Hello,

We are a small builder of special machines. Two axle makers have each asked us for a cell that presses rubber bushes into car axle subframes, and we expect to build about two a year, each to order. Please design it.

Each subframe has four upright sleeves on a 760 x 370 mm rectangle, 90 mm long, 76 outside and 64 bore. Welding shifts them by up to 2 mm against one another. It can be carried under its two 50 mm wide side members, 640 mm apart, whose undersides are 50 mm above the sleeves' lower ends. Parts weigh 17 kg now; allow 30 kg. The bushes are 64.3 mm across and 55 long with a 20 mm bore, up to 1 kg, and finish 8 mm below the upper rim. Pressing needs up to 50 kN, and the force must be recorded for every bush.

One operator lays in subframes and bushes, and takes finished parts away at the same end, at 900 to 1,100 mm height. We need a subframe every 75 seconds. One laid in the wrong way round must not seat. Bushes come from a cold store: they must be oiled, then have at least five minutes in warm air, never above 60 °C. Good parts get a printed label.

The space is 4.5 x 3.8 m, cabinet doors closed, and 3.4 m high. The floor takes 6 tonnes. There is 400 V three-phase, 25 kW, and air at 6 bar. The site supplies the fence and light curtain, which must stop the cell. When power or air fails, nothing may drop.

We cut, bend, weld, turn, grind and mill in house, but our mill takes nothing longer than about a metre. Material and bought parts should stay under 250,000 euros a cell, so please spend only where the work needs it.

Regards

The designer's answer:

**What the work asks**

Four bushes per subframe, each at up to 50 kN, in 75 s. The press structure is checked at 100 kN, because a bush that jams drives the force up before the controller stops it. The handling is checked at 30 kg.

**Getting four bushes in within 75 seconds**

1. **Two lanes, one press each.** A subframe goes back along the near lane, where its outer two sleeves are filled, crosses over without turning, and returns along the far lane, where the other two become the outer ones. It ends beside the operator.
   - Ram time for two bushes: 2 x (57/30 + 285/100 + 342/100) = 16 s.
   - Shuttle: 5,240 mm at 500 mm/s = 10.5 s. Six lift strokes take 6 s, clamps 4 s and loader reaches 4 s.
   - That is about 41 s a lane before ramps. One press with a turntable means two such passes, about 82 s, so it loses.

2. **A shuttle that carries one subframe at a time.** The places are 930, 760 and 930 mm apart: the middle step brings the second sleeve under the ram. A walking beam with equal steps can't do that. The shuttle has two seats 930 mm apart and needs four stops, so it gets a 1.5 kW servo on a rack: 4.8 N m x 15 x 0.92 / 0.03 m = 2.2 kN.
   - The lift has only two ends, so a 100 mm air cylinder does it.
   - 30 kg on one seat gives 294 N x 0.465 m = 137 N m. Two guide posts, each with ball bushes 230 mm apart, share it at 300 N a bush.

3. **One portal head for the crossing.** It lifts 350 mm and moves 630 mm. Hooks slide under the side members. With 147 N at its tip, an 8 x 70 mm hook sees 147 x 116 / 606 = 28 MPa at its screw holes.

**Pressing square under 50 kN**

4. **C-frames with a short throat.** Only the outer sleeve goes under the ram, so the throat is 125 mm deep and the force closes inside the frame, not through the base. A four-column press would put columns in the subframe's path. At 100 kN:
   - Column, two 30 mm cheeks with 15 mm plates, 315 deep: bending 14 plus tension 4 = 18 MPa at the cable hole.
   - Table, 180 x 39.5 mm over 260: 5.44 kN m / 46,800 mm³ = 116 MPa, without help from the anvil plate.
   - Head, in the strip behind the bore, at a screw hole: 1.52 kN m / 13,300 mm³ = 114 MPa. S355 yields at 335 MPa or more in these thicknesses. Fatigue at the welds and tapped holes, at 50 kN a stroke, is still to be worked out before release.

5. **Electric screw, motor alongside.** The bush must stop 8 mm deep and its force be recorded; a plain air or hydraulic cylinder doesn't control its travel. A 5 kW servo with 4:1 gear and 40:50 belt turns a 10 mm lead screw: 19 x 5 x 2π / 0.01 x 0.85 = 50.7 kN, and 100 mm/s at 3,000 rpm. With the motor in line above, the near press would reach about 3.54 m; hung beside the barrel, it tops out at 3,065 mm.
   - Eight M10 screws hold each end of the barrel: 12.5 kN / 58 mm² = 216 MPa at 100 kN, where class 12.9 yields at 1,080; their preload and fatigue have yet to be calculated.
   - A bronze key stops the ram from turning: 190 N m / 0.068 m over 12 x 64 mm = 3.6 MPa at 100 kN.
   - A 100 kN load cell sits directly above the tool.

6. **Alignment made by fitting.** The welded frame is 1.7 m tall and won't go on the mill. Table and head are ground and bored before welding. The anvil plate is then shifted true to the ram, within 2 mm of play, and dowelled.

**Holding a weldment that varies by 2 mm**

7. **One close pilot per place.** It is 63 mm in the 64 mm bore. The other three are 58 mm, which leaves 3 mm all round. The locators are acetal, to spare the bores, with steel spacers that take the screws' preload. At the press the steel anvil is the close pilot. Seats are at 1,000 mm. A fouling plate at the loading place stands under the bracket of a reversed subframe.

8. **One hold-down between the lanes.** It presses on an inner sleeve in each lane, with 1.4 kN from one cylinder. Four toggle clamps hold the outer members. One cylinder instead of two saves money, but ties the lanes to one beat.

**Warm, oiled bushes at the ram**

9. **A slat conveyor per lane.** Each slat carries two bushes, enough for one subframe in that lane. Cup brushes oil them, then they pass under a 1,052 mm hood. Eleven steps at the fastest 41 s give 7.5 minutes.

10. **A loader per lane on a shared beam.** It serves two nest rows and the press, so its traverse is an electric cylinder; lift and reach have two ends and are pneumatic. A six-axis robot per lane would do this too, at more cost than three straight moves justify. The tool's pin enters the bush's bore and keeps it by a spring ball, while ledges on the fingers back the oily bush. The jaws then open and withdraw. With the ram up, the pin clears the held bush by 8 mm.

**A base inside 6 tonnes**

11. **Tubes under a 15 mm deck.** A 60 mm slab in the middle strip would add about 1.1 t even after saving the tubes, and take the cell past 6 t. The presses close their own force, so the deck carries only weight and handling loads.

12. **Rails bedded in resin.** The long beams exceed the mill, and sending them out costs money. Each rail is set to a straightedge on 2 mm of steel-filled epoxy.

**Making two a year**

- No castings or dies: at two cells a year no tooling pays back.
- Frames, base and stands: sawn tube and laser-cut plate, welded, then painted. The thick cheeks and head are plasma-cut.
- Rams, barrels, flanges: tube and bar, turned or ground, under a metre long.
- Tools and anvils: 42CrMo4, turned, working ends hardened.
- Covers: bent sheet, or acrylic with steel sleeves at the screws so that they don't crush it.
- Bought: servos, screws, rails, cylinders, chains, blowers, sensors, controls and printer.

**Cables and hoses**

- Power and encoder share one hybrid cable per servo. Shuttles have energy chains; loaders and portal have hanging loops.
- Cables run under the deck and up inside frames and columns. Four valve banks stand near their cylinders.
- Two leads run side by side under the far conveyor to the label printer: its power, and a screened network lead from the PLC.

**Assembly and service**

1. Weld and level the base on its ten feet; fit the transfer beams, shuttles and station frames.
2. Fit the hold-down and C-frames. Build each press cylinder on the bench and lower it in.
3. Add loader beam, loaders, clamps and portal.
4. Add conveyors, cabinet, signal boxes and printer; lay the last cables and calibrate the force.
5. In service, the ball nut is greased through the breather's hole with the ram up. The conveyor chains have 25 mm of take-up.

**Check against the brief**

| Target | Verdict |
|---|---|
| 50 kN | to be tested: 50.7 kN continuous at low speed is a thin margin, with the servo's short-time peak in reserve |
| Force recorded | load cell and monitor fitted; calibration and storing of each record to be tested |
| 8 mm depth | set by ram travel; to be tested |
| 30 kg subframe, 1 kg bush | portal hooks pass, at 28 MPa against S235's 235; the shuttle guides' 300 N a bush must be compared with the maker's rating before they are ordered; the rest to be load-tested |
| 75 s | to be tested; 41 s plus ramps, plus the time the cell stands while the operator reaches through the light curtain: 75 - 41 = 34 s are left for both |
| 2 mm sleeve spread | 3 mm all round takes it and the close pilot's 0.5 mm of play; the 0.5 mm left for setting the locators is to be tested |
| One operator, one end, 900–1,100 mm | heights met: subframes rest at 1,000 mm, bushes at 1,091 mm; the reach to the bushes, past the conveyors' tail covers and the printer, to be tested |
| Reversed part refused | fouling plate; to be tested |
| Oiled, five minutes warm, under 60 °C | 7.5 minutes, thermostat at 50 °C; oiling and bush temperature to be tested |
| Label | printer fitted, with power and a network lead from the PLC, without which good parts would leave without a label; the lead is about 7.5 m long, where 100 m are allowed; printing for good parts only is to be tested |
| 4.5 x 3.8 x 3.4 m | met: 4.00 x 3.36 x 3.07 m |
| 6 t | met on an estimate of 5.3 t; to be weighed |
| 400 V, 25 kW, 6 bar | 22.4 kW of ratings before losses, which have 2.6 kW left: the greatest load at one time is to be added up, then measured; cylinders are sized at 6 bar, but air use and pressure drop aren't worked out yet |
| Fence stops the cell | safety inputs provided; to be tested |
| Nothing drops | brakes, end locks, check valves and gripper springs; to be tested |
| 250,000 euros | not costed, so the parts list must be priced before release; served by items 8, 10 and 12 and by air cylinders for two-ended moves |

Weak spots: the near press stands 75 mm higher, so each lane has its own anvil and tool. A bush laid upside down is found only by the press's force and travel limits, which may be too late for the subframe. That stays open: it needs nests that refuse such a bush, or a sensor ahead of the loader. The hanging hose loops will need watching for wear, and a change interval based on the hose maker's bending life.

design.py (build123d, millimetres) builds the pieces and their assembly, and ends with product, the parts list, where each made piece names the folder of its shop programs. Part 1 of 7:

FILE: design.py
"""Two-lane cell that presses rubber bushes into car axle subframes.

x runs along the line toward the operator, with 0 at the rams; y runs across; the floor is z = 0.
"""

import math
from contextlib import contextmanager
from functools import cache

from build123d import *


UP, DOWN, FRONT, REAR, FAR, NEAR = (0, 0, 1), (0, 0, -1), (1, 0, 0), (-1, 0, 0), (0, 1, 0), (0, -1, 0)
SIDES = {"near": -1, "far": 1}
CUT = Mode.SUBTRACT


def grid(xs, ys):
    return [(x, y) for x in xs for y in ys]


def corners(a, b, x=0, y=0):
    """Four points, a by b apart, about (x, y)."""
    return grid((x - a / 2, x + a / 2), (y - b / 2, y + b / 2))


def ring(diameter, count, start=0):
    turns = [math.radians(start + 360 * k / count) for k in range(count)]
    return [(diameter / 2 * math.cos(t), diameter / 2 * math.sin(t)) for t in turns]


def row(first, pitch, count):
    return [first + pitch * k for k in range(count)]


def both(value):
    return (-value, value)


# ==================== Sizes ====================

# Materials and finishes
S235, S355, C45, CRMO, DC01 = "mild steel S235", "structural steel S355", "steel C45", "alloy steel 42CrMo4", "steel DC01"
ALU, POM, BRONZE, SHAFTING, CLEAR_SHEET = "aluminium 6061-T6", "acetal (POM)", "phosphor bronze", "hardened shaft steel", "acrylic"
LILAC, SLATE, GREY, DARK, SILVER = "#bdbbdd paint", "#77758c paint", "#8f8f8f paint", "#505050 paint", "#b4b4b4 paint"
RUST, YELLOW, MAGENTA, BLUE, BROWN, CYAN = "#7a4040 paint", "#e6e61e paint", "#8e128e paint", "#1f5fa8 paint", "#8a5c30 paint", "#8fd8d2 paint"
BLACK, ZINC, BLACKENED, TINTED = "#262626 paint", "zinc steel", "blackened steel", "#a6a2ec clear"

# Metric threads: pitch, clearance hole, cap head, key
PITCH = {4: 0.7, 5: 0.8, 6: 1, 8: 1.25, 10: 1.5, 12: 1.75, 16: 2, 20: 2.5, 24: 3}
CLEAR = {4: 4.5, 5: 5.5, 6: 6.6, 8: 9, 10: 11, 12: 13.5, 16: 17.5}
HEAD = {4: 7, 5: 8.5, 6: 10, 8: 13, 10: 16, 12: 18}
SOCKET = {4: 3, 5: 4, 6: 5, 8: 6, 10: 8, 12: 10}
COUNTERBORE = {5: 10, 6: 11, 8: 15, 10: 18}
WASHERS = {5: (5.3, 10, 1), 6: (6.4, 12, 1.6), 8: (8.4, 16, 1.6), 10: (10.5, 20, 2), 12: (13, 24, 2.5)}  # ISO 7089: bore, outside, thickness
NUT_FLATS, NUT_H = 18, 10.8  # ISO 4032 M12

# Hollow sections: width, height, wall
TUBE_20, TUBE_40, TUBE_50, TUBE_60, TUBE_120 = (20, 20, 2), (40, 40, 3), (50, 50, 3), (60, 60, 3), (120, 120, 6)

# Profile rails: rail width, rail height, block width, block length, height over all, block holes along and across, screw, depth of the block's threads
RAIL_25 = (23, 22, 48, 84, 40, 35, 35, 6, 8)
RAIL_20 = (20, 17.5, 44, 77, 30, 36, 32, 5, 6)
RAIL_PITCH = 2 * 60  # the rails' holes are 60 apart; every second one is drawn
RAIL_PLAY = 1  # a profile rail's holes are so much over their screws
BED_T = 2  # the beams are too long for the mill, so each rail is set true to a straightedge on a bed of resin
# Cylinders to ISO 15552: bore: square, bolt square, screw, rod, thread in the rod, length without the stroke
ISO_CYLINDER = {63: (75, 56.5, 8, 20, 10, 121), 80: (95, 72, 10, 25, 12, 150), 100: (110, 89, 10, 25, 12, 138)}  # the 80 is 22 over the standard, for its lock
ISO_NOSE = {63: (45, 29, 37), 80: (45, 35, 46), 100: (55, 38, 51)}  # bore: centring bosses B, the front one's length L2, the drawn-in rod's shoulder WH
REAR_BOSS, COUPLER_D, COUPLER_H = 4, 48, 24  # a floating coupler on each rod leaves the guiding to the guides
# Guided cylinders of 32 bore
GUIDED_W, GUIDED_D, GUIDED_DEAD, GUIDED_RODS, GUIDED_PLATE, GUIDED_GAP = 112, 48, 58, 78, 12, 2
GUIDED_NOSE, GUIDED_ROD = GUIDED_PLATE + GUIDED_GAP, 16
GUIDED_TAPS = corners(24, 44)
# Guide rods, whose ground ends stand in milled seats, and their flanged guide units
GUIDE_D, ROD_SEAT, BUSH_D, BUSH_L, BUSH_FLANGE, BUSH_FLANGE_T = 30, 4, 56, 300, 96, 10
BUSH_HOLES = ring(80, 4, 45)
DOWEL_D, DOWEL_L, DOWEL_FIT, SHIM_T, END_BUFFER_D = 8, 24, (0.02, -0.03), 3, 50
BUFFER_D, BUFFER_L, SQUEEZE = 30, 25, 3  # a buffer that holds the work is squeezed so far
FOOT_D, FOOT_HOLES, EARTH_H = 80, grid(both(28), [0]), 18


def guided_holes(stroke):
    """A guided cylinder's fixing holes: across it, and from its front face."""
    return grid(both(24), (14, stroke + GUIDED_DEAD - 14))


def block_holes(rail):
    return corners(rail[5], rail[6])


def cylinder_holes(bore):
    return corners(ISO_CYLINDER[bore][1], ISO_CYLINDER[bore][1])

# Base
DECK_Z, DECK_T, BASE_TUBE, CAP_T = 300, 15, (100, 150, 6), 4
BASE_END, BASE_HALF = 1750, 565
WING_FRONT, WING_REAR, WING_HALF = 230, -930, 945
TAIL_END, TAIL_HALF = -1700, 800
BASE_MID_Z = DECK_Z - DECK_T - BASE_TUBE[1] / 2
BASE_LOW_Z = DECK_Z - DECK_T - BASE_TUBE[1]
BASE_Y, WING_Y, TAIL_Y = BASE_HALF - 50, WING_HALF - 50, TAIL_HALF - 50
CROSS_XS = (BASE_END - 54, 900, 100, -820, -1640)
WING_XS = (WING_FRONT - 54, -180, WING_REAR + 54)
BASE_FEET_XS, WING_FEET_XS, TAIL_FOOT_X = (1690, 900), (170, -870), -1640
BASE_PAD, BASE_PAD_T = 90, 20
ANCHOR_W, ANCHOR_H, ANCHOR_D, ANCHOR_T = 80, 250, 85, 6
BASE_ANCHOR_X, WING_ANCHOR_X, ANCHOR_Z, ANCHOR_PAD_T = 1590, 170, 215, 12
ANCHOR_HOLES = grid(both(20), [ANCHOR_Z])

# Stations: two lanes, each with four places for a subframe, which goes back along the near lane and returns along the far one.
# Each lane stops it twice at its press, once for each outer sleeve. The steps are 930, 760 and 930, so one subframe moves at a time:
# the cradle's trailing seat makes the first two steps and its leading seat the third, while the next subframe waits at the first place.
LANE_Y, SLEEVE_X, SLEEVE_Y, STATION_PITCH, SEAT_Z = 315, 760, 370, 930, 1000
ROW_YS = [side * LANE_Y + y for side in both(1) for y in both(SLEEVE_Y / 2)]
FRAME_MID = SLEEVE_X + STATION_PITCH / 2
POST_XS, LOCATOR_XS = (-STATION_PITCH / 2, 0, STATION_PITCH / 2), (-STATION_PITCH / 2, STATION_PITCH / 2 - SLEEVE_X, STATION_PITCH / 2)
POST_FOOT, POST_FOOT_T, POST_HOLES = (110, 90), 12, [(-40, -32), (40, 32)]
POST_TOP, LOW_RAIL_Z, PAD, PAD_T, LOCATOR_D, PROP_STRAP = 920, 365, 70, 15, 100, (36, 80, 5)
INNER_POSTS = grid([0], both(LANE_Y - SLEEVE_Y / 2))
SLEEVE_OD, SLEEVE_ID, SLEEVE_H, PILOT_H = 76, 64, 90, 22
LOCATOR_BORE, LOCATOR_SUNK = 14, 20
LOCATOR_Z, MASTER_X = POST_TOP + PAD_T + SHIM_T, LOCATOR_XS[1]
MASTER_PILOT, FREE_PILOT = SLEEVE_ID - 1, SLEEVE_ID - 6  # one close pilot at each place, a master locator or the anvil; the others allow for the weldment's 2 mm
TAB_T, PLACE_SENSOR_X, PLACE_SENSOR_Z, SENSOR_TOP = 8, 395, 858, 915
FOULING_X, FOULING_TOP = 275, 1100

# Transfer: a beam in each lane, with a shuttle that lifts a subframe and carries it on
BEAM_END, BEAM_W, BEAM_TOP, BEAM_SKIN, BEAM_TOP_T = 1605, 210, 470, 8, 15
RUNG_PITCH, RUNG_W = 410, 70
RUNG_XS = row(-1300, RUNG_PITCH, 7)
WINDOW_XS = [x + RUNG_PITCH / 2 for x in RUNG_XS]
WINDOW_Y, WINDOW_W = -14, 84
BEAM_HOLES = grid([-1480] + WINDOW_XS[::2], [WINDOW_Y])
TRACK_L, TRACK_Y, TRACK_XS = 3060, 85, row(-1500, RAIL_PITCH, 26)
RACK, RACK_Y, RACK_XS = 20, 50, row(-1200, 300, 7)
SHUTTLE_X, LIFT_RANGE = FRAME_MID - SLEEVE_X / 2, (-30, 120)
SHUTTLE_POSE, SHUTTLE_RANGE = {"near": SHUTTLE_X - STATION_PITCH, "far": -SHUTTLE_X}, both(SHUTTLE_X + 20)
SHUTTLE_Z, SHUTTLE_T, SHUTTLE_REAR, SHUTTLE_FRONT, SHUTTLE_W = BEAM_TOP + BED_T + RAIL_25[4], 15, -390, 250, 230
SHUTTLE_BLOCKS, SPOT_FACE = corners(370, 2 * TRACK_Y), 2
SHUTTLE_PINION, SHUTTLE_HUB, SHUTTLE_MOTOR_HOLES = 60, 16, corners(90, 90)
SHUTTLE_MOTOR = (-315, RACK_Y - RACK / 2 - SHUTTLE_PINION / 2)
LIFT_POSTS, LIFT_NOSE = grid(both(170), [0]), ISO_NOSE[100][2] + COUPLER_H
CRADLE_Z = SHUTTLE_Z + SHUTTLE_T + ISO_CYLINDER[100][5] + LIFT_NOSE + LIFT_RANGE[1] - 2 * LIFT_RANGE[0]
CRADLE_T, CRADLE_Y = 15, 65
MEMBER_X, MEMBER_W, MEMBER_Z = 320, 50, 50  # the subframe's side members, by which it is carried
REST_XS = [x + u for x in both(STATION_PITCH / 2) for u in both(MEMBER_X)]
STOP_T, STOP_HOLES = 40, grid([0], both(30))
STOP_XS = (SHUTTLE_REAR + SHUTTLE_RANGE[0] - BUFFER_L - STOP_T / 2, SHUTTLE_FRONT + SHUTTLE_RANGE[1] + BUFFER_L + STOP_T / 2)
# The shuttle's energy chain lies in a trough, on two brackets at the beam's inner wall
TROUGH, TROUGH_XS, TROUGH_Z, TROUGH_T = (48, 22), (-1595, -440), 335, 2
TROUGH_Y, WALL_OUT = BEAM_W / 2 + 2 + TROUGH[0] / 2, BEAM_W / 2 - 8
CHAIN_END, CHAIN_END_FLOOR, CHAIN_END_HOLES, FIXED_END_X, DRIVER_X, DRIVER_T = (50, 32, 28), 3, grid(both(15), [0]), -465, -110, 8
DRIVER_HOLES, TROUGH_BRACKET_XS = grid(both(18), [87]), (TROUGH_XS[0] + CHAIN_END[0] / 2, FIXED_END_X)

# Presses. y is measured outward from the ram, z as for the far press; the near one stands on risers.
RAM_Y, RISER, RAM_STROKE = LANE_Y + SLEEVE_Y / 2, {"near": 75, "far": 0}, 350
FRAME_W, CHEEK_T, FRAME_FOOT_T, FRAME_TOP = 320, 30, 20, 2015
FRAME_IN = FRAME_W - 2 * CHEEK_T
FRAME_BACK, THROAT_Y, HEAD_FRONT, TABLE_FRONT = 440, 125, -135, -55
TABLE_Z, TABLE_T, THROAT_TOP, HEAD_Z, HEAD_T, WEB_T = 780, 39.5, 1650, 1800, 49.5, 15  # table and head are ground from 40 and 50
ANVIL_PLATE, ANVIL_HOLES, ANVIL_DOWELS, ANVIL_PLAY = (220, 110, TABLE_T), corners(170, 70), grid(both(85), [0]), 2
FRAME_LOW = DECK_Z + FRAME_FOOT_T
FRAME_HOLES = grid(both(187), (-25, 195, 410))
HAND_HOLE, HAND_HOLE_Z = 120, 1725
BARREL_OD, BARREL_ID, BARREL_LOW, BARREL_TOP, BARREL_HOLES = 164, 124, 1835, 2675, ring(144, 8, 22.5)
NOSE_D, NOSE_T, NOSE_SPIGOT, NOSE_LOW, NOSE_HOLES = 240, 40, 180, 1780, ring(212, 8, 22.5)
LINER_OD, LINER_L, WIPER_T, WIPER_RING_T, WIPER_RING_HOLES = 120, 45, 7, 6, ring(156, 4, 0)
GREASE_Z, GREASE_GROOVE = 1817.5, 5
RAM_OD, RAM_ID, RAM_LOW, RAM_TOP = 110, 77, 1600, 2400
RAM_KEY, RAM_KEY_Z, RAM_KEY_SUNK, RAM_KEY_HOLES = (16, 64, 24), 2340, 5, grid([0], both(20))  # wide, long, high
SLOT_Z, SLOT_L, SLOT_FACE, SLOT_COVER, SLOT_COVER_HOLES = 2200, 510, 79, (42, 556, 6), grid(both(15), row(1950, 150, 4))  # the key's slot in the barrel
NUT_HOLES, PLUG_HOLES, PLUG_T, PISTON_T = ring(93, 6, 30), ring(93, 4, 45), 20, 30  # ball nut to DIN 69051
NUT_LOW, NUT_FLANGE_T, NUT_TOP = 2320, 18, 2462
NUT_NIPPLE_Z = RAM_TOP + PISTON_T + NUT_FLANGE_T / 2
BUSH_DEPTH, OVERRUN = 8, 8  # a bush ends so far under the sleeve's rim, with so much stroke to spare
WORK_STROKE = RAM_STROKE - OVERRUN
CELL_D, CELL_H, TOOL_Z = 100, 60, SEAT_Z + SLEEVE_H - BUSH_DEPTH + WORK_STROKE
TOOL_RECESS, TOOL_PIN_L, PLUNGER_AT = 12, 20, (9, 0, -5)
END_DISC_T, END_SPIGOT, END_HOLES = 20, 10, ring(28, 3)
CELL_Z = RAM_LOW - PLUG_T - CELL_H
SCREW_LEAD, SCREW_END_D, MOTOR_SHAFT_D, THRUST_D, THRUST_BORE, THRUST_L = 10, 35, 32, 100, 45, 80
DRIVE_Z, DRIVE_T, MOTOR_Y = 2780, 25, 179.5  # the centres of a 720 belt
GEAR_FLANGE, GEAR_HOLES, BELT_SLIDE = 166, [(x, MOTOR_Y + y) for x, y in ring(146, 4)], (-9, 3)  # the screws stand clear of belt and pulleys
COVER_W, COVER_L, COVER_T, COVER_LOW, COVER_TOP = 180, 370, 2, 2783, 2990
COVER_HOLES = grid(both(120), [DRIVE_Z + DRIVE_T / 2])
BELT_PITCH, SCREW_TEETH, MOTOR_TEETH, BELT_W, PULLEY_Z, PULLEY_L = 8, 50, 40, 50, 2822, 80
SWITCH_ZS, SWITCH_GAP = (RAM_TOP - RAM_STROKE + OVERRUN / 2, RAM_TOP + PISTON_T - OVERRUN / 2), 1  # they see the piston before either hard stop
CLIP_ZS = (2110, 2465, 2520)
PRESS_FORCE = 50_000

# Lever clamps, measured outward from the outer row of locators
CLAMP_X, CLAMP_ENDS, CLAMP_SWING = 390, {"front": 1, "rear": -1}, 90
STAND_FOOT, STAND_FOOT_T, STAND_HOLES = (120, 100), 12, corners(94, 74)
CLAMP_POST_TOP, CLAMP_W, BRACKET_T, BLADE_T, ARM_T, ARM_CAP_T = 600, 56, 25, 15, 20, 6
PIVOT, CLAMP_SQUARE, CLAMP_OVAL = (150, 1020), 22, 80  # the shaft square and the flat oval barrel of a size 63 power clamp
BLADE_HOLES, CLAMP_HOLES = [(-12, 790), (-12, 835)], corners(16, 60, 122, 965)
AXLE_TUBE_Y, AXLE_TUBE_D, AXLE_TUBE_Z, CROSS_MEMBER_Y, CROSS_MEMBER_Z = 115, 60, 135, 100, 135
CLAMPED_AT = {"near": (AXLE_TUBE_Y, AXLE_TUBE_Z + AXLE_TUBE_D / 2), "far": (CROSS_MEMBER_Y, CROSS_MEMBER_Z)}  # on the member that lies outward in that lane

# Hold-down between the lanes: two rubber-faced pads seat the inner sleeves on their locators while the rams press
HOLD_LEG_X, HOLD_TABLE_Z, HOLD_T, HOLD_STROKE, HOLD_NOSE = 130, 870, 15, 180, ISO_NOSE[63][2] + COUPLER_H
HOLD_RODS = grid(both(235), [0])
PLATEN_Z = HOLD_TABLE_Z + ISO_CYLINDER[63][5] + 2 * HOLD_STROKE + HOLD_NOSE
PLATEN_L, PLATEN_W, PLATEN_RIB, PLATEN_TOP_T = 680, 220, 50, 10
HOLD_PAD_L = PLATEN_Z - HOLD_STROKE - SEAT_Z - SLEEVE_H - BUFFER_L + SQUEEZE
GAUGE_XS, GAUGE, GAUGE_HOLES = both(245), (170, 170, 75), corners(140, 140)

# Valve banks on the deck
VALVE_XS, VALVE_Y, VALVE_HOLES, AIR_UNIT_AT = (-560, -340), 700, corners(150, 60), (-1150, 690)
VALVE_PLACES, VALVE_PITCH = grid(VALVE_XS, both(VALVE_Y)), 24

# What the cell works on
BUSH_OD, BUSH_H, BUSH_BORE = SLEEVE_ID + 0.3, 55, 20

# Columns of the loader beam and of the portal
COLUMN_FOOT, COLUMN_FOOT_T, COLUMN_HOLES, GUSSET_T, GUSSET_H = 220, 20, corners(176, 176), 10, 290
COLUMN_LOW = DECK_Z + COLUMN_FOOT_T
GUSSET_W = (COLUMN_FOOT - TUBE_120[0]) / 2 - 2

# Loaders. They are drawn over y = 0, lifted and drawn in. They take a bush from above, lift it and hold it under the ram;
# the tool's pin comes down into it, and the jaws open wide enough to draw back past it.
LOADER_COLUMN_X, LOADER_COLUMN_Y, LOADER_BEAM_X, LOADER_BEAM_Z, LOADER_BEAM_END = -809, 822, -630, 1965, 1480
SEAT_T, SHELF_T, BEAM_PAD_T = 10, 20, 15
LOADER_FACE = LOADER_BEAM_X + BASE_TUBE[0] / 2
LOADER_SHELF_Z = LOADER_BEAM_Z - BASE_TUBE[1] / 2 - BEAM_PAD_T
SHELF_HOLES = corners(60, 130, LOADER_BEAM_X)
LOADER_RAIL_L, LOADER_RAIL_ZS, LOADER_RAIL_XS = 1180, (1915, 2015), row(-540, RAIL_PITCH, 10)
LOADER_RAIL_Y = LOADER_BEAM_END - LOADER_RAIL_L / 2
LOADER_TRAVEL, LOADER_LIFT, LOADER_REACH, JAW_STROKE, JAW_SPARE = (480, 1310), 250, 280, 13, 2
LOADER_POSE = {"near": (1300, 0, 0), "far": (RAM_Y, 125, LOADER_REACH)}  # out from the middle, lowered, reached out
CARRIAGE_X, CARRIAGE_T, CARRIAGE_HALF = LOADER_FACE + SEAT_T + BED_T + RAIL_20[4], 15, 250
CARRIAGE_FACE = CARRIAGE_X + CARRIAGE_T
LOADER_BLOCKS = grid(both(130), LOADER_RAIL_ZS)
LIFT_UNIT_Z, LIFT_UNIT_X, ADAPTER_T = 1660, CARRIAGE_FACE + GUIDED_D / 2, 12
ADAPTER_Z = LIFT_UNIT_Z - GUIDED_NOSE - ADAPTER_T
REACH_X, REACH_Z, HANGER_T = -400, ADAPTER_Z - GUIDED_D / 2, 20
HANGER_X = REACH_X + GUIDED_NOSE + SHIM_T
GRIPPER_Z, GRIPPER_H, GRIPPER_FRONT, FINGER_T = 1376, 40, -345, 12
JAW_LOW, JAW_TOP = GRIPPER_Z + 2, GRIPPER_Z + 16
GRIPPER_HOLES, FINGER_HOLES = grid([HANGER_X + HANGER_T / 2], both(30)), grid([-331], (16, 34))
FINGER_ROOT, FINGER_FLANK, FINGER_BACK = BUSH_OD / 2 / math.cos(math.radians(30)) - JAW_SPARE, 22, 47
FINGER_LIP = FINGER_ROOT - FINGER_FLANK * math.tan(math.radians(30))
LEDGE_W, LEDGE_T, LEDGE_GAP, LEDGE_XS = 36, 3, 2, both(11)
ACTUATOR_XS, ACTUATOR_Z, ACTUATOR_SIZE, ACTUATOR_FRONT, ACTUATOR_L = {"near": -690, "far": -612}, 2200, 64, 630, 1180
SADDLE_Y, SADDLE_T, SADDLE_HOLE = 400, 12, 28
TOW_Y, TOW_T, TOW_Z, TOW_FOOT, TOW_FOOT_T = 203, 20, 1953, (86, 190), 12
TOW_HOLES, TOW_DOWELS = corners(60, 160, 0, TOW_Z), [(-30, TOW_Z - 48), (30, TOW_Z + 48)]

# Portal. Its one head sets a subframe over from the near lane to the far one; it is drawn over y = 0, lifted.
PORTAL_X, PORTAL_Y, PORTAL_BEAM_Z, PORTAL_END = -1585, 690, 2085, 775
PORTAL_FLANGE_Z, PORTAL_HOLES = PORTAL_BEAM_Z - BASE_TUBE[1] / 2 - COLUMN_FOOT_T, corners(176, 90)
PORTAL_FACE, PORTAL_SEAT = PORTAL_X + BASE_TUBE[0] / 2, (1220, 136)
GANTRY_RAIL_L, GANTRY_RAIL_ZS, GANTRY_RAIL_YS = 1140, (2030, 2140), row(-540, RAIL_PITCH, 10)
GANTRY_RACK_Z, GANTRY_RACK_YS, GANTRY_PINION, GANTRY_HUB = 2067, row(-450, 300, 4), 40, 10
GANTRY_HALF, GANTRY_LIFT = 395, 350
HEAD_X = -(SLEEVE_X / 2 + STATION_PITCH)
HEAD_BACK, HEAD_PLATE_T, HEAD_HALF, HEAD_SHELF_Z = PORTAL_FACE + SEAT_T + BED_T + RAIL_20[4], 15, 160, 1855
HEAD_FACE = HEAD_BACK + HEAD_PLATE_T
HEAD_BLOCKS = grid(both(110), GANTRY_RAIL_ZS)
HEAD_MOTOR_Z = GANTRY_RACK_Z + RACK / 2 + GANTRY_PINION / 2
HEAD_MOTOR_HOLES = corners(50, 110, 0, HEAD_MOTOR_Z)
HEAD_RODS, HEAD_BUSH_H, HEAD_BUSH_HOLES, HEAD_ROD_L = grid([0], both(150)), 190, ring(80, 4, 45), 620
GANTRY_STOP_Y, GANTRY_STOP_Z, GANTRY_STOP_L, GANTRY_STOP_HOLES = GANTRY_HALF + HEAD_HALF + BUFFER_L + 12.5, 2085, 54, both(18)
YOKE_Z, YOKE_T, YOKE_POSTS, YOKE_POST_L = HEAD_SHELF_Z - ISO_NOSE[80][2] - COUPLER_H - 15, 15, corners(170, 240), 105
SPIDER_Z = YOKE_Z - YOKE_POST_L - YOKE_T
CARRIED_Z = SEAT_Z + GANTRY_LIFT
HOOK_X, HOOK_STROKE, HOOK_T, HOOK_W = 400, 50, 8, 70
CONES, PADS, CONE_GAP = grid(both(SLEEVE_X / 2), [SLEEVE_Y / 2]), grid(both(SLEEVE_X / 2), [-SLEEVE_Y / 2]), 2  # over the empty and the filled sleeves

# Bush conveyors; y is measured from a conveyor's middle
CONVEYOR_Y, CONVEYOR_REAR, CONVEYOR_FRONT, CONVEYOR_TOP = 1245, -490, 1800, 1085  # a bush that wasn't taken passes the end bar and drops into the pan
LEG_Y, STAND_XS, STAND_L, LEG_LOW, LEG_TOP, STAND_RAIL_Z, LEG_PAD_T = 110, (-200, 1500), 476, 80, 740, 300, 12
SIDE_IN, SIDE_T, SIDE_LOW, TAB_LOW, PANE_T, PANE_LOW = LEG_Y + 25, 10, 945, 660, 6, 730
SIDE_OUT = SIDE_IN + SIDE_T
PANE_OUT = SIDE_OUT + PANE_T
CHAIN_PITCH, CHAIN_TEETH, DRIVE_TEETH, SLAT_LINKS, SLAT_COUNT = 12.7, 36, 19, 7, 49  # 08B chain
SLAT_PITCH, CHAIN_R = SLAT_LINKS * CHAIN_PITCH, CHAIN_TEETH * CHAIN_PITCH / 2 / math.pi
SHAFT_Z, HEAD_SHAFT_X, SHAFT_D, PICK_X, NEST_Y = 990, -310, 25, -LOADER_REACH, 55
SHAFT_APART = (SLAT_COUNT * SLAT_PITCH - CHAIN_TEETH * CHAIN_PITCH) / 2
TAIL_SHAFT_X = HEAD_SHAFT_X + SHAFT_APART
LINK_HALF, LUG_H, SLAT, SLAT_T, NEST_T = 6, 14, (82, 2 * SIDE_IN - 12), 4, 10  # on the straight no finger goes between the slats, or beside them
SLAT_Z = SHAFT_Z + CHAIN_R + LUG_H
BUSH_Z = SLAT_Z + SLAT_T + NEST_T
PAN_Z, PAN_LIP, PAN_T, DRAIN_X, DRAIN_D = 775, 30, 2, 650, 25
BEARING_HOLES, BEARING_TIP, BEARING_T, INSERT_L, TAKE_UP = both(49.5), 65, 15, 36, 25  # flange unit UCFL205; the take-up is 1.2% of the chain
SPROCKET_L, KEY, DRIVE_SPROCKET_Y, DRIVE_LINKS = 36, (8, 7, 20), 194, 100
GEARMOTOR_Z = SHAFT_Z - (DRIVE_LINKS - DRIVE_TEETH) * CHAIN_PITCH / 2
GEARMOTOR_HOLES = corners(80, 80, HEAD_SHAFT_X, GEARMOTOR_Z)
TIE_XS, GUIDE_SPAN, GUIDE_BAR, WEAR_T = (-150, 400, 950, 1480), (-210, 1540), (20, 25), 3
RETURN_XS, RETURN_Z = row(-25, 350, 5), 2 * SHAFT_Z - SLAT_Z - SLAT_T - WEAR_T - GUIDE_BAR[1] / 2
RAMP_ANGLE = 30  # it lifts the slats out of the chains' sag onto the return rails
RETURN_HOLES = grid([x + u for x in RETURN_XS for u in both(12)], [RETURN_Z])
INDEX_X, INDEX_T = PICK_X + SLAT_PITCH - SLAT[0] / 2, 16  # the switch sees the edge of the slat next to the pick point
INDEX_HOLES = grid([INDEX_X], (1038, 1056))
NIP_SPAN, NIP_LOW, NIP_TOP, NIP_HOLES = (1545, 1752), 1045, 1130, grid((1570, 1720), [1060])  # a clear cover over the tail, where the slats close up
SEAM_X, PANE_HOLES = 880, grid((-60, 760, 1080, 1440), [965]) + grid((CONVEYOR_REAR + 20, CONVEYOR_FRONT - 20), [1060])
SPLICE_SPAN = (850, 1030)
SPLICE_HOLES, STRIP_XS, END_ZS = grid([SEAM_X + x for x in both(16)], row(865, 75, 3)), (CONVEYOR_REAR + 24, 100, 650, 1200, CONVEYOR_FRONT - 24), (965, 1060)
STRIP_H, STRIP_HOLE, END_BAR = 15, 5.8, (48, 6)  # the long strip's holes are ISO 273 coarse
GUARD_W, GUARD_D, GUARD_LOW, GUARD_T = 230, 85, 395, 2
GUARD_HOLES, GUARD_LOW_HOLES = (grid([HEAD_SHAFT_X + x for x in both(GUARD_W / 2 + 15)], [z]) for z in (1010, 430))
PANE_PLAY, SPACER_D, SLEEVE_D = 2, 14, {5: 8, 6: 10}  # steel spacers and sleeves take the screws' force, and the acrylic has room to grow round them
HOOD_REAR, HOOD_FRONT, HOOD_TOP, HOOD_LOW, HOOD_MOUTH = -160, 892, 1430, 1135, 1190
HOOD_RAIL, HOOD_RAIL_Z, HOOD_XS, HOOD_T = (20, 110), 1110, (-110, 365, 840), {"near": 3, "far": 6}
HOOD_IN, HOOD_GROOVE, HOOD_GROOVE_ZS = PANE_OUT + HOOD_RAIL[0], (6, 4), (1086, 1106)
HOOD_RAIL_HOLES, HOOD_HOLES = grid(HOOD_XS, [1070]), grid(HOOD_XS, [1150])
DUCT_X, DUCT_D, HEATER_Z, BLOWER_HOLES = 114, 54, 225, grid(row(385, 145, 3), both(105))
HOOP_XS, HOOP_W, HOOP_T, HOOP_LOW = sorted({x for x, _ in BLOWER_HOLES}), 60, 6, 1108
HOOP_HOLES = grid(both(18), [1122])
BRIDGE_X, BRIDGE_POST, BRIDGE_TOP, BRIDGE_BAR = 997, 25, 1425, (20, 120)
BRIDGE_HOLES = grid([BRIDGE_X], (1025, 1065))
WETTER_STROKE, WETTER_PAD, BRUSH_D, BRUSH_H, BRUSH_DIP = 75, (50, 180, 15), 92, 75, 50
BRUSH_ROOF, STRIPPER_Y, STRIPPER_T, STRIPPER_WAY, STRIPPER_ZS = 15, 71, 10, 17, (1395, 1415)
WETTER_Z = BUSH_Z + BUSH_H - BRUSH_DIP + BRUSH_H + WETTER_STROKE + WETTER_PAD[2] + GUIDED_NOSE
OILER_Y, OILER_D, OILER_LOW = 110, 50, 1345
OILER_HOLES = grid([OILER_Y + y for y in both(20)], [1432])
EYE_XS, EYE_Z = (1140, 1480), 1068
SPACED_HOLES = SPLICE_HOLES + HOOD_RAIL_HOLES + BRIDGE_HOLES + NIP_HOLES + grid(EYE_XS, [EYE_Z])


def slat_places():
    """Each slat's place on the chain's pitch line; the first lies at the pick point."""
    arc, places = math.pi * CHAIN_R, []
    for k in range(SLAT_COUNT):
        run = (PICK_X - HEAD_SHAFT_X + k * SLAT_PITCH) % (2 * SHAFT_APART + 2 * arc)
        back, run = divmod(run, SHAFT_APART + arc)
        along = min(run, SHAFT_APART)
        x = TAIL_SHAFT_X - along if back else HEAD_SHAFT_X + along
        places.append(Pos(x, 0, SHAFT_Z) * Rot(0, 180 * back + math.degrees((run - along) / CHAIN_R), 0) * Pos(0, 0, CHAIN_R))
    return places

# Control cabinet, measured from its middle; the door is on the far side
CABINET_AT, CABINET_W, CABINET_D, CABINET_LOW, CABINET_TOP, SKIN = (-1205, 1495), 890, 580, 330, 1510, 2
CABINET_POSTS = corners(CABINET_W - TUBE_50[0], CABINET_D - TUBE_50[0])
CABINET_RAIL_ZS = (CABINET_LOW - 25, CABINET_TOP - SKIN - 25)
WALL_Y, WALL_HALF, WALL_TOP = -CABINET_D / 2 + TUBE_50[0] - SKIN, CABINET_W / 2 - TUBE_50[0] - 1, CABINET_RAIL_ZS[1] - 26
WALL_HOLES = grid(both(WALL_HALF - 10), (380, 895, 1410))
PANEL_AT, PANEL, ISOLATOR_AT = (130, 1040), (220, 200), (-240, 1250)
BOARD_Y, BOARD_T, BOARD_HOLES = -110, 5, corners(720, 1000, 0, 890)  # the mounting plate
DRIVE_SIZES = {"Press drive": (110, 330, 220), "Shuttle drive": (70, 220, 180), "Small drive": (50, 170, 150)}  # wide, high, deep
DRIVE_PLACES = {"Press drive": grid((-290, -160), [1230]), "Shuttle drive": grid((-45, 45), [1230]), "Small drive": grid(row(125, 62, 3), [1230])}
MODULE_SIZES = {"PLC": (150, 100, 75), "Safety controller": (45, 100, 115), "Press controller": (110, 100, 110), "Power supply": (70, 125, 125), "Contactor": (55, 90, 105),
                "Breaker bank": (215, 85, 70), "Branch breaker": (54, 85, 70), "Terminal strip": (230, 55, 48), "Inverter": (70, 150, 130)}
MODULE_PLACES = {"PLC": [(-260, 880)], "Safety controller": [(-150, 880)], "Press controller": [(-55, 880)], "Power supply": [(60, 880)], "Contactor": grid((-305, -240, 51), [620]),
                 "Breaker bank": [(-90, 620)], "Branch breaker": [(140, 880)], "Terminal strip": [(200, 620)], "Inverter": grid((220, 305), [880])}
TOP_HAT_ZS, TOP_HAT_XS, TOP_HAT_L = (880, 620), (-335, 115), 700
DUCT_ZS, DUCT_XS, WIRE_DUCT = (1010, 750, 490), both(300), (720, 40, 60)
UPRIGHT_X = 385
ENTRY_XS, ENTRY_Y, ENTRY, VENT, VENT_ZS = both(170), 40, (240, 70), 150, (560, 1300)
HINGE_X, HINGE_Y, HINGE_ZS, DOOR_SWING = -CABINET_W / 2 + 2, CABINET_D / 2 + 10, (520, 1320), 120
DOOR_HALF, DOOR_T, LATCH_AT = CABINET_W / 2 - 14, 3, (CABINET_W / 2 - 75, 920)
LATCH_GRIP = DOOR_T + TUBE_50[0]

# Signal boxes, measured from their middle, with the lid toward +y
SIGNAL_PLACES = {"front": (1960, -1335, 0), "rear": (-1240, -1170, 90)}
BOX_W, BOX_D, BOX_LOW, BOX_TOP, BOX_RAIL_Z, BOX_FOOT_T, CLINCH_D = 250, 120, 440, 840, 75, 5, 5.4
BOX_LEG_X, BOX_BACK_Y, BOX_FRONT_Y = BOX_W / 2 - 10, -BOX_D / 2 - 10, BOX_D / 2 - 10
LID_HOLES, STACK_AT, STOP_AT, START_AT, REMOTE_HOLES = corners(BOX_W - 20, 340, 0, 640), (-85, 25), (60, 740), (60, 650), grid([0], (540, 700))
STACK_POLE, STACK_D, STACK_TIER = 75, 36, 55

# Label printer and its stand
PRINTER_AT, PRINTER_STAND_L, PRINTER_STAND_TOP, PRINTER_RAIL_Z = (2100, 1305), 476, 710, 300
PRINTER_REAR, PRINTER_W, PRINTER_H = -195, 220, 370

# Ways of the cables and hoses
CABLE_HOLE, FRAME_WAY_D, FRAME_WAY_Y, CELL_WAY_Z, HOSE_Y, UNDER_Z = 44, 90, 295, CELL_Z + (CELL_H - RAM_STROKE) / 2, 795, 100
COLUMN_WAY_Y, COLUMN_WAY_Z, TRUNK_Z = 16, 1780, 757
SHUTTLE_WAY, LOADER_WAY, PORTAL_WAY = (-380, 184), (LOADER_COLUMN_X + 14, LOADER_COLUMN_Y - 6), (PORTAL_X + 22, PORTAL_Y - 18)
GAUGE_WAY, HOLD_WAY, SENSOR_WAYS = (-400, 0), (0, 60), grid(both(1540), [0])
DECK_WAYS = [(x, side * y) for x, y in (SHUTTLE_WAY, LOADER_WAY) for side in both(1)] + [(PORTAL_WAY[0], -PORTAL_WAY[1]), GAUGE_WAY, HOLD_WAY, *SENSOR_WAYS]
DECK_EARTH, CONVEYOR_EARTH, CABINET_EARTH, DOOR_EARTH = (-1262, 745), (-200, 370), (400, 620), (-340, 420)
MOTOR_CABLE, SIGNAL_CABLE, AIR_HOSE, EARTH_WIRE = "black rubber", "#3a3a3a plastic", "#2a5fb0 plastic", "#8fb02a plastic"


# ==================== Modelling helpers ====================

PIECES, MAKERS, FEATURES = {}, {}, []


def listed(name, facts):
    """Enters a piece in the parts list. Its function then keeps its holes, threads and stock as .features."""
    def enter(make):
        if not hasattr(make, "features"):
            build = make

            @cache
            def make():
                FEATURES.clear()
                part = build()
                make.features = list(FEATURES)
                return part

            make.features, make.folder, make.facts = [], build.__name__[5:], facts
        PIECES[name], MAKERS[name] = facts if "bought" in facts else {"folder": make.folder, **facts}, make
        return make
    return enter


def made(name, material, finish):
    return listed(name, {"material": material, "finish": finish})


def bought(name, what, finish, grams, material="steel", **more):
    return listed(name, {"bought": what, "finish": finish, "material": material, "grams": grams, **more})


def axis_of(way):
    return [abs(v) for v in way].index(1)


def spot(way, level, a=0, b=0):
    """The point at that level along the axis of way; a and b are the other two coordinates, in the order x, y, z."""
    point = [a, b]
    point.insert(axis_of(way), level)
    return Vector(point)


def aim(origin, z_dir, x_dir=None):
    return Location(Plane(origin, x_dir or (FAR if abs(tuple(z_dir)[0]) > 0.9 else FRONT), z_dir))


def outline(points):
    """A sketch through the points; a third number rounds that corner."""
    with BuildSketch() as sketch:
        Polygon(*[p[:2] for p in points], align=None)
        for x, y, radius in (p for p in points if len(p) > 2 and p[2]):
            fillet(sketch.vertices().sort_by_distance((x, y, 0))[0], radius)
    return sketch.sketch


def rect(a0, a1, b0, b1, radius=0):
    with BuildSketch() as sketch:
        with Locations(((a0 + a1) / 2, (b0 + b1) / 2)):
            RectangleRounded(abs(a1 - a0), abs(b1 - b0), radius) if radius else Rectangle(abs(a1 - a0), abs(b1 - b0))
    return sketch.sketch


def rects(width, height, points=((0, 0),), radius=0):
    with BuildSketch() as sketch:
        with Locations(*points):
            RectangleRounded(width, height, radius) if radius else Rectangle(width, height)
    return sketch.sketch


def discs(diameter, points=((0, 0),)):
    with BuildSketch() as sketch:
        with Locations(*points):
            Circle(diameter / 2)
    return sketch.sketch


def slots(apart, width, points=((0, 0),), angle=0):
    with BuildSketch() as sketch:
        with Locations(*points):
            SlotCenterToCenter(apart, width, rotation=angle)
    return sketch.sketch


def hexagon(flats):
    with BuildSketch() as sketch:
        RegularPolygon(flats / 2, 6, major_radius=False)
    return sketch.sketch


def octagon(size, corner, x=0, y=0):
    a, b = size / 2, size / 2 - corner
    return outline([(x + u, y + v) for u, v in ((a, -b), (a, b), (b, a), (-b, a), (-a, b), (-a, -b), (-b, -a), (b, -a))])


def prism(sketch, way, start, end, mode=Mode.ADD):
    """Extrudes a sketch along the axis of way, between two levels."""
    plane = (Plane.YZ.offset(start), Plane.XZ.offset(-start), Plane.XY.offset(start))[axis_of(way)]
    extrude(plane * sketch, end - start, dir=spot(way, 1), mode=mode)


def box_tube(section, way, start, end):
    """A length of rectangular tube; its corners are round by twice the wall."""
    width, height, wall = section
    prism(rects(width, height, radius=2 * wall), way, start, end)
    prism(rects(width - 2 * wall, height - 2 * wall, radius=wall), way, start, end, CUT)
    FEATURES.append({"kind": "stock", "type": "box", "w": width, "h": height, "wall": wall, "way": way, "from": start, "to": end})


def flat_bar(width, height, way, start, end):
    prism(rects(width, height), way, start, end)
    FEATURES.append({"kind": "stock", "type": "rect", "w": width, "h": height, "way": way, "from": start, "to": end})


def extrusion(section, way, start, end):
    prism(outline(section), way, start, end)
    FEATURES.append({"kind": "stock", "type": "polygon", "outline": section, "way": way, "from": start, "to": end})


def round_bar(diameter, way, start, end, bore=0):
    prism(discs(diameter), way, start, end)
    if bore:
        prism(discs(bore), way, start, end, CUT)
    FEATURES.append({"kind": "stock", "type": "tube" if bore else "round", "d": diameter, "wall": (diameter - bore) / 2, "way": way, "from": start, "to": end})


def turned(profile, mode=Mode.ADD, at=Location()):
    """Revolves (diameter, z) points about z."""
    revolve(at * (Plane.XZ * outline([(p[0] / 2, *p[1:]) for p in profile])), Axis(at.position, Plane(at).z_dir), mode=mode)
    FEATURES.append({"kind": "turned", "profile": profile})


def folded(path, thickness, radius, way, start, end):
    """Sheet bent square at each inner point of path, which runs along the middle of its thickness."""
    points = [Vector(p) for p in path]
    lefts = [(b - a).normalized().rotate(Axis.Z, 90) for a, b in zip(points, points[1:])]
    edges = []
    for side in (1, -1):
        edge = [(*tuple(points[0] + lefts[0] * side * thickness / 2)[:2], 0)]
        for point, before, after in zip(points[1:], lefts, lefts[1:]):
            inside = before.cross(after).Z * side > 0
            edge.append((*tuple(point + (before + after) * side * thickness / 2)[:2], radius if inside else radius + thickness))
        edges.append(edge + [(*tuple(points[-1] + lefts[-1] * side * thickness / 2)[:2], 0)])
    prism(outline(edges[0] + edges[1][::-1]), way, start, end)
    FEATURES.append({"kind": "folded", "path": path, "thickness": thickness, "radius": radius, "way": way, "from": start, "to": end})


def note_holes(kind, diameter, way, level, points, depth, **more):
    FEATURES.extend({"kind": kind, "d": diameter, "at": tuple(spot(way, level, *p)), "along": tuple(-v for v in way), "depth": depth, **more} for p in points)


def holes(diameter, way, level, points, depth):
    """Plain holes into the face at that level, which looks along way."""
    prism(discs(diameter, points), way, level, level - sum(way) * depth, CUT)
    note_holes("hole", diameter, way, level, points, depth)


def reamed(way, level, points, depth, tight=False):
    """Holes for dowels, which are pressed into one piece and slide in the other."""
    diameter = DOWEL_D + DOWEL_FIT[tight]
    prism(discs(diameter, points), way, level, level - sum(way) * depth, CUT)
    note_holes("hole", diameter, way, level, points, depth, reamed=True)


def rod_seats(way, level, points):
    """Milled pockets that centre the guide rods and stand them square."""
    prism(discs(GUIDE_D, points), way, level, level - sum(way) * ROD_SEAT, CUT)
    note_holes("seat", GUIDE_D, way, level, points, ROD_SEAT)


def counterbored(screw, way, level, points, depth, sunk=None, bore=None):
    holes(bore or CLEAR[screw], way, level, points, depth)
    prism(discs(COUNTERBORE[screw], points), way, level, level - sum(way) * (sunk or screw + 1), CUT)
    note_holes("counterbore", COUNTERBORE[screw], way, level, points, sunk or screw + 1)


def tap_drill(size, pitch=None):
    return round(size - (pitch or PITCH[size]) + 0.01, 1)


def tapped(size, way, level, points, depth, blind=False, fine=None):
    """Tapped holes; fine is a pitch other than the coarse one. A blind one is drilled three pitches deeper, and ends in the drill's point."""
    prism(discs(size, points), way, level, level - sum(way) * depth, CUT)
    drilled = depth + 3 * PITCH[size] * blind
    if blind:
        core = tap_drill(size) / 2
        tip = Plane.XZ * outline([(0, -depth), (core, -depth), (core, -drilled), (0, -drilled - core * math.tan(math.radians(31)))])
        tip = Solid.revolve(tip.face(), 360, Axis.Z)
        add([aim(spot(way, level, *p), way) * tip for p in points], mode=CUT)
    note_holes("tapped", size, way, level, points, depth, drilled=drilled, blind=blind, pitch=fine or PITCH[size])


def stud(size, start, end, pitch=None):
    """Lists a male thread on the z axis."""
    FEATURES.append({"kind": "stud", "d": size, "at": (0, 0, start), "along": (0, 0, 1 if end > start else -1), "depth": abs(end - start), "pitch": pitch or PITCH[size]})


def keyway(width, length, way, level, point, depth, angle):
    """A round-ended key seat, sunk into the face at that level."""
    prism(slots(length - width, width, [point], angle), way, level, level - sum(way) * depth, CUT)
    note_holes("keyway", width, way, level, [point], depth, length=length, angle=angle)


def threads_of(make):
    make()
    return [{"male": f["kind"] == "stud", "d": f["d"], "pitch": f["pitch"], "from": f["at"], "to": tuple(Vector(f["at"]) + Vector(f["along"]) * f["depth"])}
            for f in make.features if f["kind"] in ("tapped", "stud")]


# ==================== Pieces ====================

# ---- Standard parts


@cache
def make_screw(size, length):
    with BuildPart() as screw:
        turned([(0, -length), (size - 1.2, -length), (size, 0.6 - length), (size, 0), (HEAD[size], 0), (HEAD[size], 0.9 * size), (0.9 * HEAD[size], size), (0, size)])
        prism(hexagon(SOCKET[size]), UP, 0.45 * size, size, CUT)
    return screw.part


@cache
def make_set_screw(size, length):
    with BuildPart() as screw:
        turned([(0, -length), (size - 1.2, -length), (size, 0.6 - length), (size, 0), (0, 0)])
        prism(hexagon(size / 2), UP, -0.5 * size, 0, CUT)
    return screw.part


@cache
def make_washer(size):
    bore, outside, thickness = WASHERS[size]
    with BuildPart() as washer:
        round_bar(outside, UP, 0, thickness, bore=bore)
    return washer.part


@listed("Nut M12", {"bought": "ISO4032 M12"})
def make_nut():
    with BuildPart() as nut:
        prism(hexagon(NUT_FLATS), UP, 0, NUT_H)
        prism(discs(12), UP, 0, NUT_H, CUT)
    return nut.part


def levelling_foot(size, rise, stem):
    """Pad, ball socket and threaded stem; its lock nut bears under the frame at rise."""
    with BuildPart() as foot:
        turned([(0, 0), (FOOT_D, 0), (FOOT_D, 8), (FOOT_D - 8, 16), (38, 16), (30, 34), (size, 34), (size, rise + stem), (0, rise + stem)])
        holes(CLEAR[8], UP, 16, FOOT_HOLES, 16)  # for M8 floor anchors
        prism(hexagon(1.5 * size), UP, rise - 0.8 * size, rise)
        stud(size, rise + stem, rise)
    return foot.part


def rubber_buffer(diameter, thread):
    with BuildPart() as buffer:
        turned([(0, -2 * thread), (thread, -2 * thread), (thread, 0), (diameter, 0), (diameter, BUFFER_L, 2), (0, BUFFER_L)])
        stud(thread, -2 * thread, 0)
    return buffer.part


@bought("Buffer", "rubber buffer 30 x 25 with M8 stud", "black rubber", 35, "rubber NR")
def make_buffer():
    return rubber_buffer(BUFFER_D, 8)


@bought("End buffer", "polyurethane buffer 50 x 25 with M10 stud, 30 J", "black rubber", 80, "TPU")
def make_end_buffer():
    return rubber_buffer(END_BUFFER_D, 10)


@bought("Dowel", "hardened dowel pin 8 m6 x 24", "steel", 9)
def make_dowel():
    with BuildPart() as dowel:
        turned([(0, -DOWEL_L / 2), (DOWEL_D - 1, -DOWEL_L / 2), (DOWEL_D, 1.5 - DOWEL_L / 2), (DOWEL_D, DOWEL_L / 2 - 0.5), (DOWEL_D - 1, DOWEL_L / 2), (0, DOWEL_L / 2)])
    return dowel.part


@bought("Grease nipple", "funnel grease nipple M8", ZINC, 4)
def make_grease_nipple():
    with BuildPart() as nipple:
        prism(hexagon(9), UP, 0, 3)
        prism(discs(8), UP, -6, 0)
        turned([(0, 3), (6, 3), (2, 1), (0, 1)], CUT)
        stud(8, -6, 0)
    return nipple.part


def rod_coupler(thread):
    """Its stud goes into a cylinder's rod; the ball and slide inside aren't drawn"""
    with BuildPart() as coupler:
        turned([(0, -18), (thread, -18), (thread, 0), (COUPLER_D - 4, 0), (COUPLER_D, 2), (COUPLER_D, COUPLER_H - 8), (0, COUPLER_H - 8)])
        prism(hexagon(30), UP, COUPLER_H - 8, COUPLER_H)
        stud(thread, -18, 0)
        tapped(thread, UP, COUPLER_H, [(0, 0)], 20)
    return coupler.part


@bought("Rod coupler M10", "short floating rod coupler M10, 1 mm and 2 degrees each way", BLACKENED, 240)
def make_small_rod_coupler():
    return rod_coupler(10)


@bought("Rod coupler M12", "short floating rod coupler M12, 1 mm and 2 degrees each way", BLACKENED, 250)
def make_rod_coupler():
    return rod_coupler(12)


def cable_bush(hole, length):
    with BuildPart() as bush:
        turned([(hole - 5, -length), (hole - 1, -length), (hole + 0.5, 1 - length), (hole + 0.5, 0), (hole + 5, 0), (hole + 5, 2), (hole - 5, 2)])
    return bush.part


@bought("Cable bush", "push-in cable bush for a 25 hole", "black rubber", 4, "rubber EPDM")
def make_cable_bush():
    return cable_bush(25, 7)

@bought("Deck bush", "push-in cable bush for a 44 hole", "black rubber", 10, "rubber EPDM")
def make_deck_bush():
    return cable_bush(CABLE_HOLE, DECK_T + 1)


@bought("Earth stud", "weld-on earth stud M8 with ring lug, lock washer and nut, kept free of paint", "steel", 25)
def make_earth_stud():
    with BuildPart() as earth:
        turned([(0, 0), (16, 0), (16, 8), (8, 8), (8, EARTH_H), (0, EARTH_H)])
        prism(hexagon(13), UP, 8, 15)
    return earth.part


def rail_section(rail, play=0):
    w, h = rail[0] / 2 + play, rail[1] + play
    half = [(w, 0), (w, 0.3 * h), (w - 3, 0.45 * h), (w - 3, 0.6 * h), (w, 0.75 * h), (w, h)]
    return outline(half + [(-y, z) for y, z in half[::-1]])


def profile_rail(rail, length, xs):
    """Along x, standing on z = 0."""
    with BuildPart() as part:
        prism(rail_section(rail), FRONT, -length / 2, length / 2)
        counterbored(rail[7], UP, rail[1], grid(xs, [0]), rail[1], sunk=rail[1] - 2 * rail[7] - 1, bore=rail[7] + RAIL_PLAY)
    return part.part


def rail_bed(rail, length, xs):
    with BuildPart() as bed:
        prism(rects(length - 10, rail[0]), UP, -BED_T, 0)
        holes(rail[7] + RAIL_PLAY, UP, 0, grid(xs, [0]), BED_T)
    return bed.part


def rail_block(rail):
    with BuildPart() as block:
        prism(rect(*both(rail[2] / 2), 5, rail[4]), FRONT, *both(rail[3] / 2))
        prism(rail_section(rail, 0.05), FRONT, *both(rail[3] / 2), CUT)
        tapped(rail[7], UP, rail[4], block_holes(rail), rail[8])
    return block.part


def cylinder_barrel(bore, stroke):
    """Front face on z = 0, the body above it; the rod comes out toward -z."""
    square, _, screw, rod, _, dead = ISO_CYLINDER[bore]
    length, cap, (boss, nose, _) = stroke + dead, (dead - 30) / 2, ISO_NOSE[bore]
    with BuildPart() as barrel:
        prism(octagon(square - 6, square / 6), UP, cap, length - cap)
        prism(discs(square / 4, cylinder_holes(bore)), UP, cap, length - cap)
        for z in (0, length - cap):
            prism(rects(square, square, radius=8), UP, z, z + cap)
        prism(discs(boss), UP, -nose, length + REAR_BOSS)
        prism(discs(bore), UP, cap, length - cap, CUT)
        holes(rod + 0.1, DOWN, -nose, [(0, 0)], nose + cap)
        tapped(screw, DOWN, 0, cylinder_holes(bore), 18)
        tapped(screw, UP, length, cylinder_holes(bore), 18)
    return barrel.part


def cylinder_rod(bore, stroke):
    """Drawn in, with its shoulder WH before the barrel's front face."""
    _, _, _, rod, thread, dead = ISO_CYLINDER[bore]
    top, nose = stroke + dead - (dead - 30) / 2, ISO_NOSE[bore][2]
    with BuildPart() as part:
        turned([(0, -nose), (rod, -nose), (rod, top - 30), (bore - 0.1, top - 30), (bore - 0.1, top), (0, top)])
        tapped(thread, DOWN, -nose, [(0, 0)], 24)
    return part.part


def guided_body(stroke):
    """Front face on z = 0, the body above it; it is screwed down by its face at -x."""
    length = stroke + GUIDED_DEAD
    with BuildPart() as body:
        prism(rects(GUIDED_D, GUIDED_W, radius=3), UP, 0, length)
        prism(rects(6, 6, grid([GUIDED_D / 2], both(10))), UP, 0, length, CUT)  # slots of the reed switches
        prism(discs(32), UP, 20, length - 20, CUT)
        holes(GUIDED_ROD + 0.1, DOWN, 0, [(0, 0)], 20)
        holes(20.1, DOWN, 0, grid([0], both(GUIDED_RODS / 2)), length)
        counterbored(6, FRONT, GUIDED_D / 2, guided_holes(stroke), GUIDED_D, sunk=8)
    return body.part


def guided_slide(stroke):
    top = stroke + GUIDED_DEAD - 20
    with BuildPart() as slide:
        prism(rects(GUIDED_D - 4, GUIDED_W - 2, radius=3), UP, -GUIDED_NOSE, -GUIDED_GAP)
        prism(discs(20, grid([0], both(GUIDED_RODS / 2))), UP, -GUIDED_GAP, top + 20)
        turned([(0, -GUIDED_GAP), (GUIDED_ROD, -GUIDED_GAP), (GUIDED_ROD, top - 18), (31.9, top - 18), (31.9, top), (0, top)])
        tapped(6, DOWN, -GUIDED_NOSE, GUIDED_TAPS, GUIDED_PLATE)
    return slide.part


@bought("Linear bush", "flanged guide unit 30 x 300 with two linear ball bushes 230 apart and wipers", MAGENTA, 1900, "aluminium")
def make_linear_bush():
    with BuildPart() as bush:
        turned([(GUIDE_D + 0.04, 0), (BUSH_FLANGE, 0), (BUSH_FLANGE, BUSH_FLANGE_T), (BUSH_D, BUSH_FLANGE_T), (BUSH_D, BUSH_L), (GUIDE_D + 0.04, BUSH_L)])
        holes(CLEAR[6], UP, BUSH_FLANGE_T, BUSH_HOLES, BUSH_FLANGE_T)
    return bush.part


def keyed_shaft(diameter, key, start, end, seat):
    """A motor's shaft along z, with its key to DIN 6885 over seat."""
    prism(discs(diameter), UP, start, end)
    prism(rect(0, diameter / 2 + 0.35 * key, *both(key / 2)), UP, *seat)


def keyed_bore(diameter, key, start, end):
    prism(discs(diameter), UP, start, end, CUT)
    prism(rect(0, diameter / 2 + 0.35 * key + 0.3, *both(key / 2)), UP, start, end, CUT)


def pinion_with_hub(pitch_circle, bore, key, hub):
    """A set screw of the key's size sits in the hub. Pinions and racks are drawn at their pitch line, without teeth"""
    with BuildPart() as pinion:
        prism(discs(pitch_circle - 0.4), UP, 0, RACK)
        prism(discs(2 * bore), UP, RACK, RACK + hub)
        keyed_bore(bore, key, 0, RACK + hub)
        tapped(key, REAR, -bore, [(0, RACK + hub / 2)], bore / 2 + 0.6)
    return pinion.part


# ---- Base


@made("Base side tube", S235, LILAC)
def make_base_side_tube():
    with BuildPart() as tube:
        box_tube(BASE_TUBE, FRONT, *both(BASE_END - CAP_T))
        holes(22, DOWN, -BASE_TUBE[1] / 2, grid(BASE_FEET_XS, [0]), BASE_TUBE[2])
    return tube.part


@made("Base cross tube", S235, LILAC)
def make_base_cross_tube():
    with BuildPart() as tube:
        box_tube(BASE_TUBE, FAR, *both(BASE_Y - 50))
    return tube.part


@made("Wing tube", S235, LILAC)
def make_wing_tube():
    with BuildPart() as tube:
        box_tube(BASE_TUBE, FRONT, WING_REAR + CAP_T, WING_FRONT - CAP_T)
        holes(22, DOWN, -BASE_TUBE[1] / 2, grid(WING_FEET_XS, [0]), BASE_TUBE[2])
    return tube.part


@made("Wing stub", S235, LILAC)
def make_wing_stub():
    with BuildPart() as tube:
        box_tube(BASE_TUBE, FAR, *both((WING_Y - BASE_Y) / 2 - 50))
    return tube.part


@made("Tail tube", S235, LILAC)
def make_tail_tube():
    with BuildPart() as tube:
        box_tube(BASE_TUBE, FRONT, TAIL_END + CAP_T, WING_REAR + CAP_T)
        holes(22, DOWN, -BASE_TUBE[1] / 2, [(TAIL_FOOT_X, 0)], BASE_TUBE[2])
    return tube.part


@made("Tail stub", S235, LILAC)
def make_tail_stub():
    with BuildPart() as tube:
        box_tube(BASE_TUBE, FAR, *both((TAIL_Y - BASE_Y) / 2 - 50))
    return tube.part


@made("Tube cap", S235, LILAC)
def make_tube_cap():
    with BuildPart() as cap:
        prism(rects(BASE_TUBE[0] - 4, BASE_TUBE[1] - 4, radius=10), FRONT, *both(CAP_T / 2))
    return cap.part


@made("Base foot pad", S235, LILAC)
def make_base_foot_pad():
    with BuildPart() as pad:
        prism(rects(BASE_PAD, BASE_PAD, radius=5), UP, -BASE_PAD_T, 0)
        tapped(20, UP, 0, [(0, 0)], BASE_PAD_T)
    return pad.part


def deck_holes():
    """Where the deck is tapped, by thread size."""
    posts = grid([end * (FRAME_MID + x) for end in both(1) for x in POST_XS], ROW_YS) + INNER_POSTS
    m10 = [(x + u, y + v) for x, y in posts for u, v in POST_HOLES]
    m10 += [(x, side * LANE_Y + y) for side in both(1) for x, y in BEAM_HOLES]
    m10 += [(x + u, y + v) for x, y in grid(both(CLAMP_X), both(RAM_Y)) + grid(both(HOLD_LEG_X), [0]) for u, v in STAND_HOLES]
    m12 = [(x, side * (RAM_Y + y)) for side in both(1) for x, y in FRAME_HOLES]
    m12 += [(x + u, y + v) for x, y in grid([LOADER_COLUMN_X], both(LOADER_COLUMN_Y)) + grid([PORTAL_X], both(PORTAL_Y)) for u, v in COLUMN_HOLES]
    m6 = [(x + u, y + v) for x, y in VALVE_PLACES + [AIR_UNIT_AT] for u, v in VALVE_HOLES]
    return {6: m6, 10: m10, 12: m12}


@made("Deck", S235, LILAC)
def make_deck():
    half = [(BASE_END, BASE_HALF, 5), (WING_FRONT, BASE_HALF, 8), (WING_FRONT, WING_HALF, 5), (WING_REAR, WING_HALF, 5), (WING_REAR, TAIL_HALF, 8),
            (TAIL_END, TAIL_HALF, 5), (TAIL_END, BASE_HALF, 8), (-BASE_END, BASE_HALF, 5)]
    with BuildPart() as deck:
        prism(outline(half + [(x, -y, r) for x, y, r in half[::-1]]), UP, -DECK_T, 0)
        holes(CABLE_HOLE, UP, 0, DECK_WAYS, DECK_T)
        holes(FRAME_WAY_D, UP, 0, grid([0], both(RAM_Y + FRAME_WAY_Y)), DECK_T)
        prism(slots(110, CABLE_HOLE, [(x, math.copysign(HOSE_Y, y)) for x, y in VALVE_PLACES]), UP, -DECK_T, 0, CUT)
        for size, points in deck_holes().items():
            tapped(size, UP, 0, points, DECK_T)
    return deck.part


@bought("Base foot", "levelling foot M20, pad 80 with anchor holes, with lock nut", "#6a6a70 paint", 900)
def make_base_foot():
    return levelling_foot(20, BASE_LOW_Z - BASE_PAD_T, 45)


@made("Anchor pad", S235, LILAC)
def make_anchor_pad():
    with BuildPart() as pad:  # the tube's wall is too thin to tap
        prism(rects(ANCHOR_W, 80, [(0, ANCHOR_Z)], 5), FAR, 0, ANCHOR_PAD_T)
        tapped(10, FAR, ANCHOR_PAD_T, ANCHOR_HOLES, ANCHOR_PAD_T)
    return pad.part


@made("Anchor bracket", S235, LILAC)
def make_anchor_bracket():
    with BuildPart() as bracket:
        folded([(ANCHOR_T / 2, ANCHOR_H), (ANCHOR_T / 2, ANCHOR_T / 2), (ANCHOR_D, ANCHOR_T / 2)], ANCHOR_T, 8, FRONT, *both(ANCHOR_W / 2))
        prism(slots(24, CLEAR[10], ANCHOR_HOLES, 90), FAR, 0, ANCHOR_T, CUT)
        holes(CLEAR[16], UP, ANCHOR_T, [(0, 54)], ANCHOR_T)  # for an M16 floor anchor
    return bracket.part
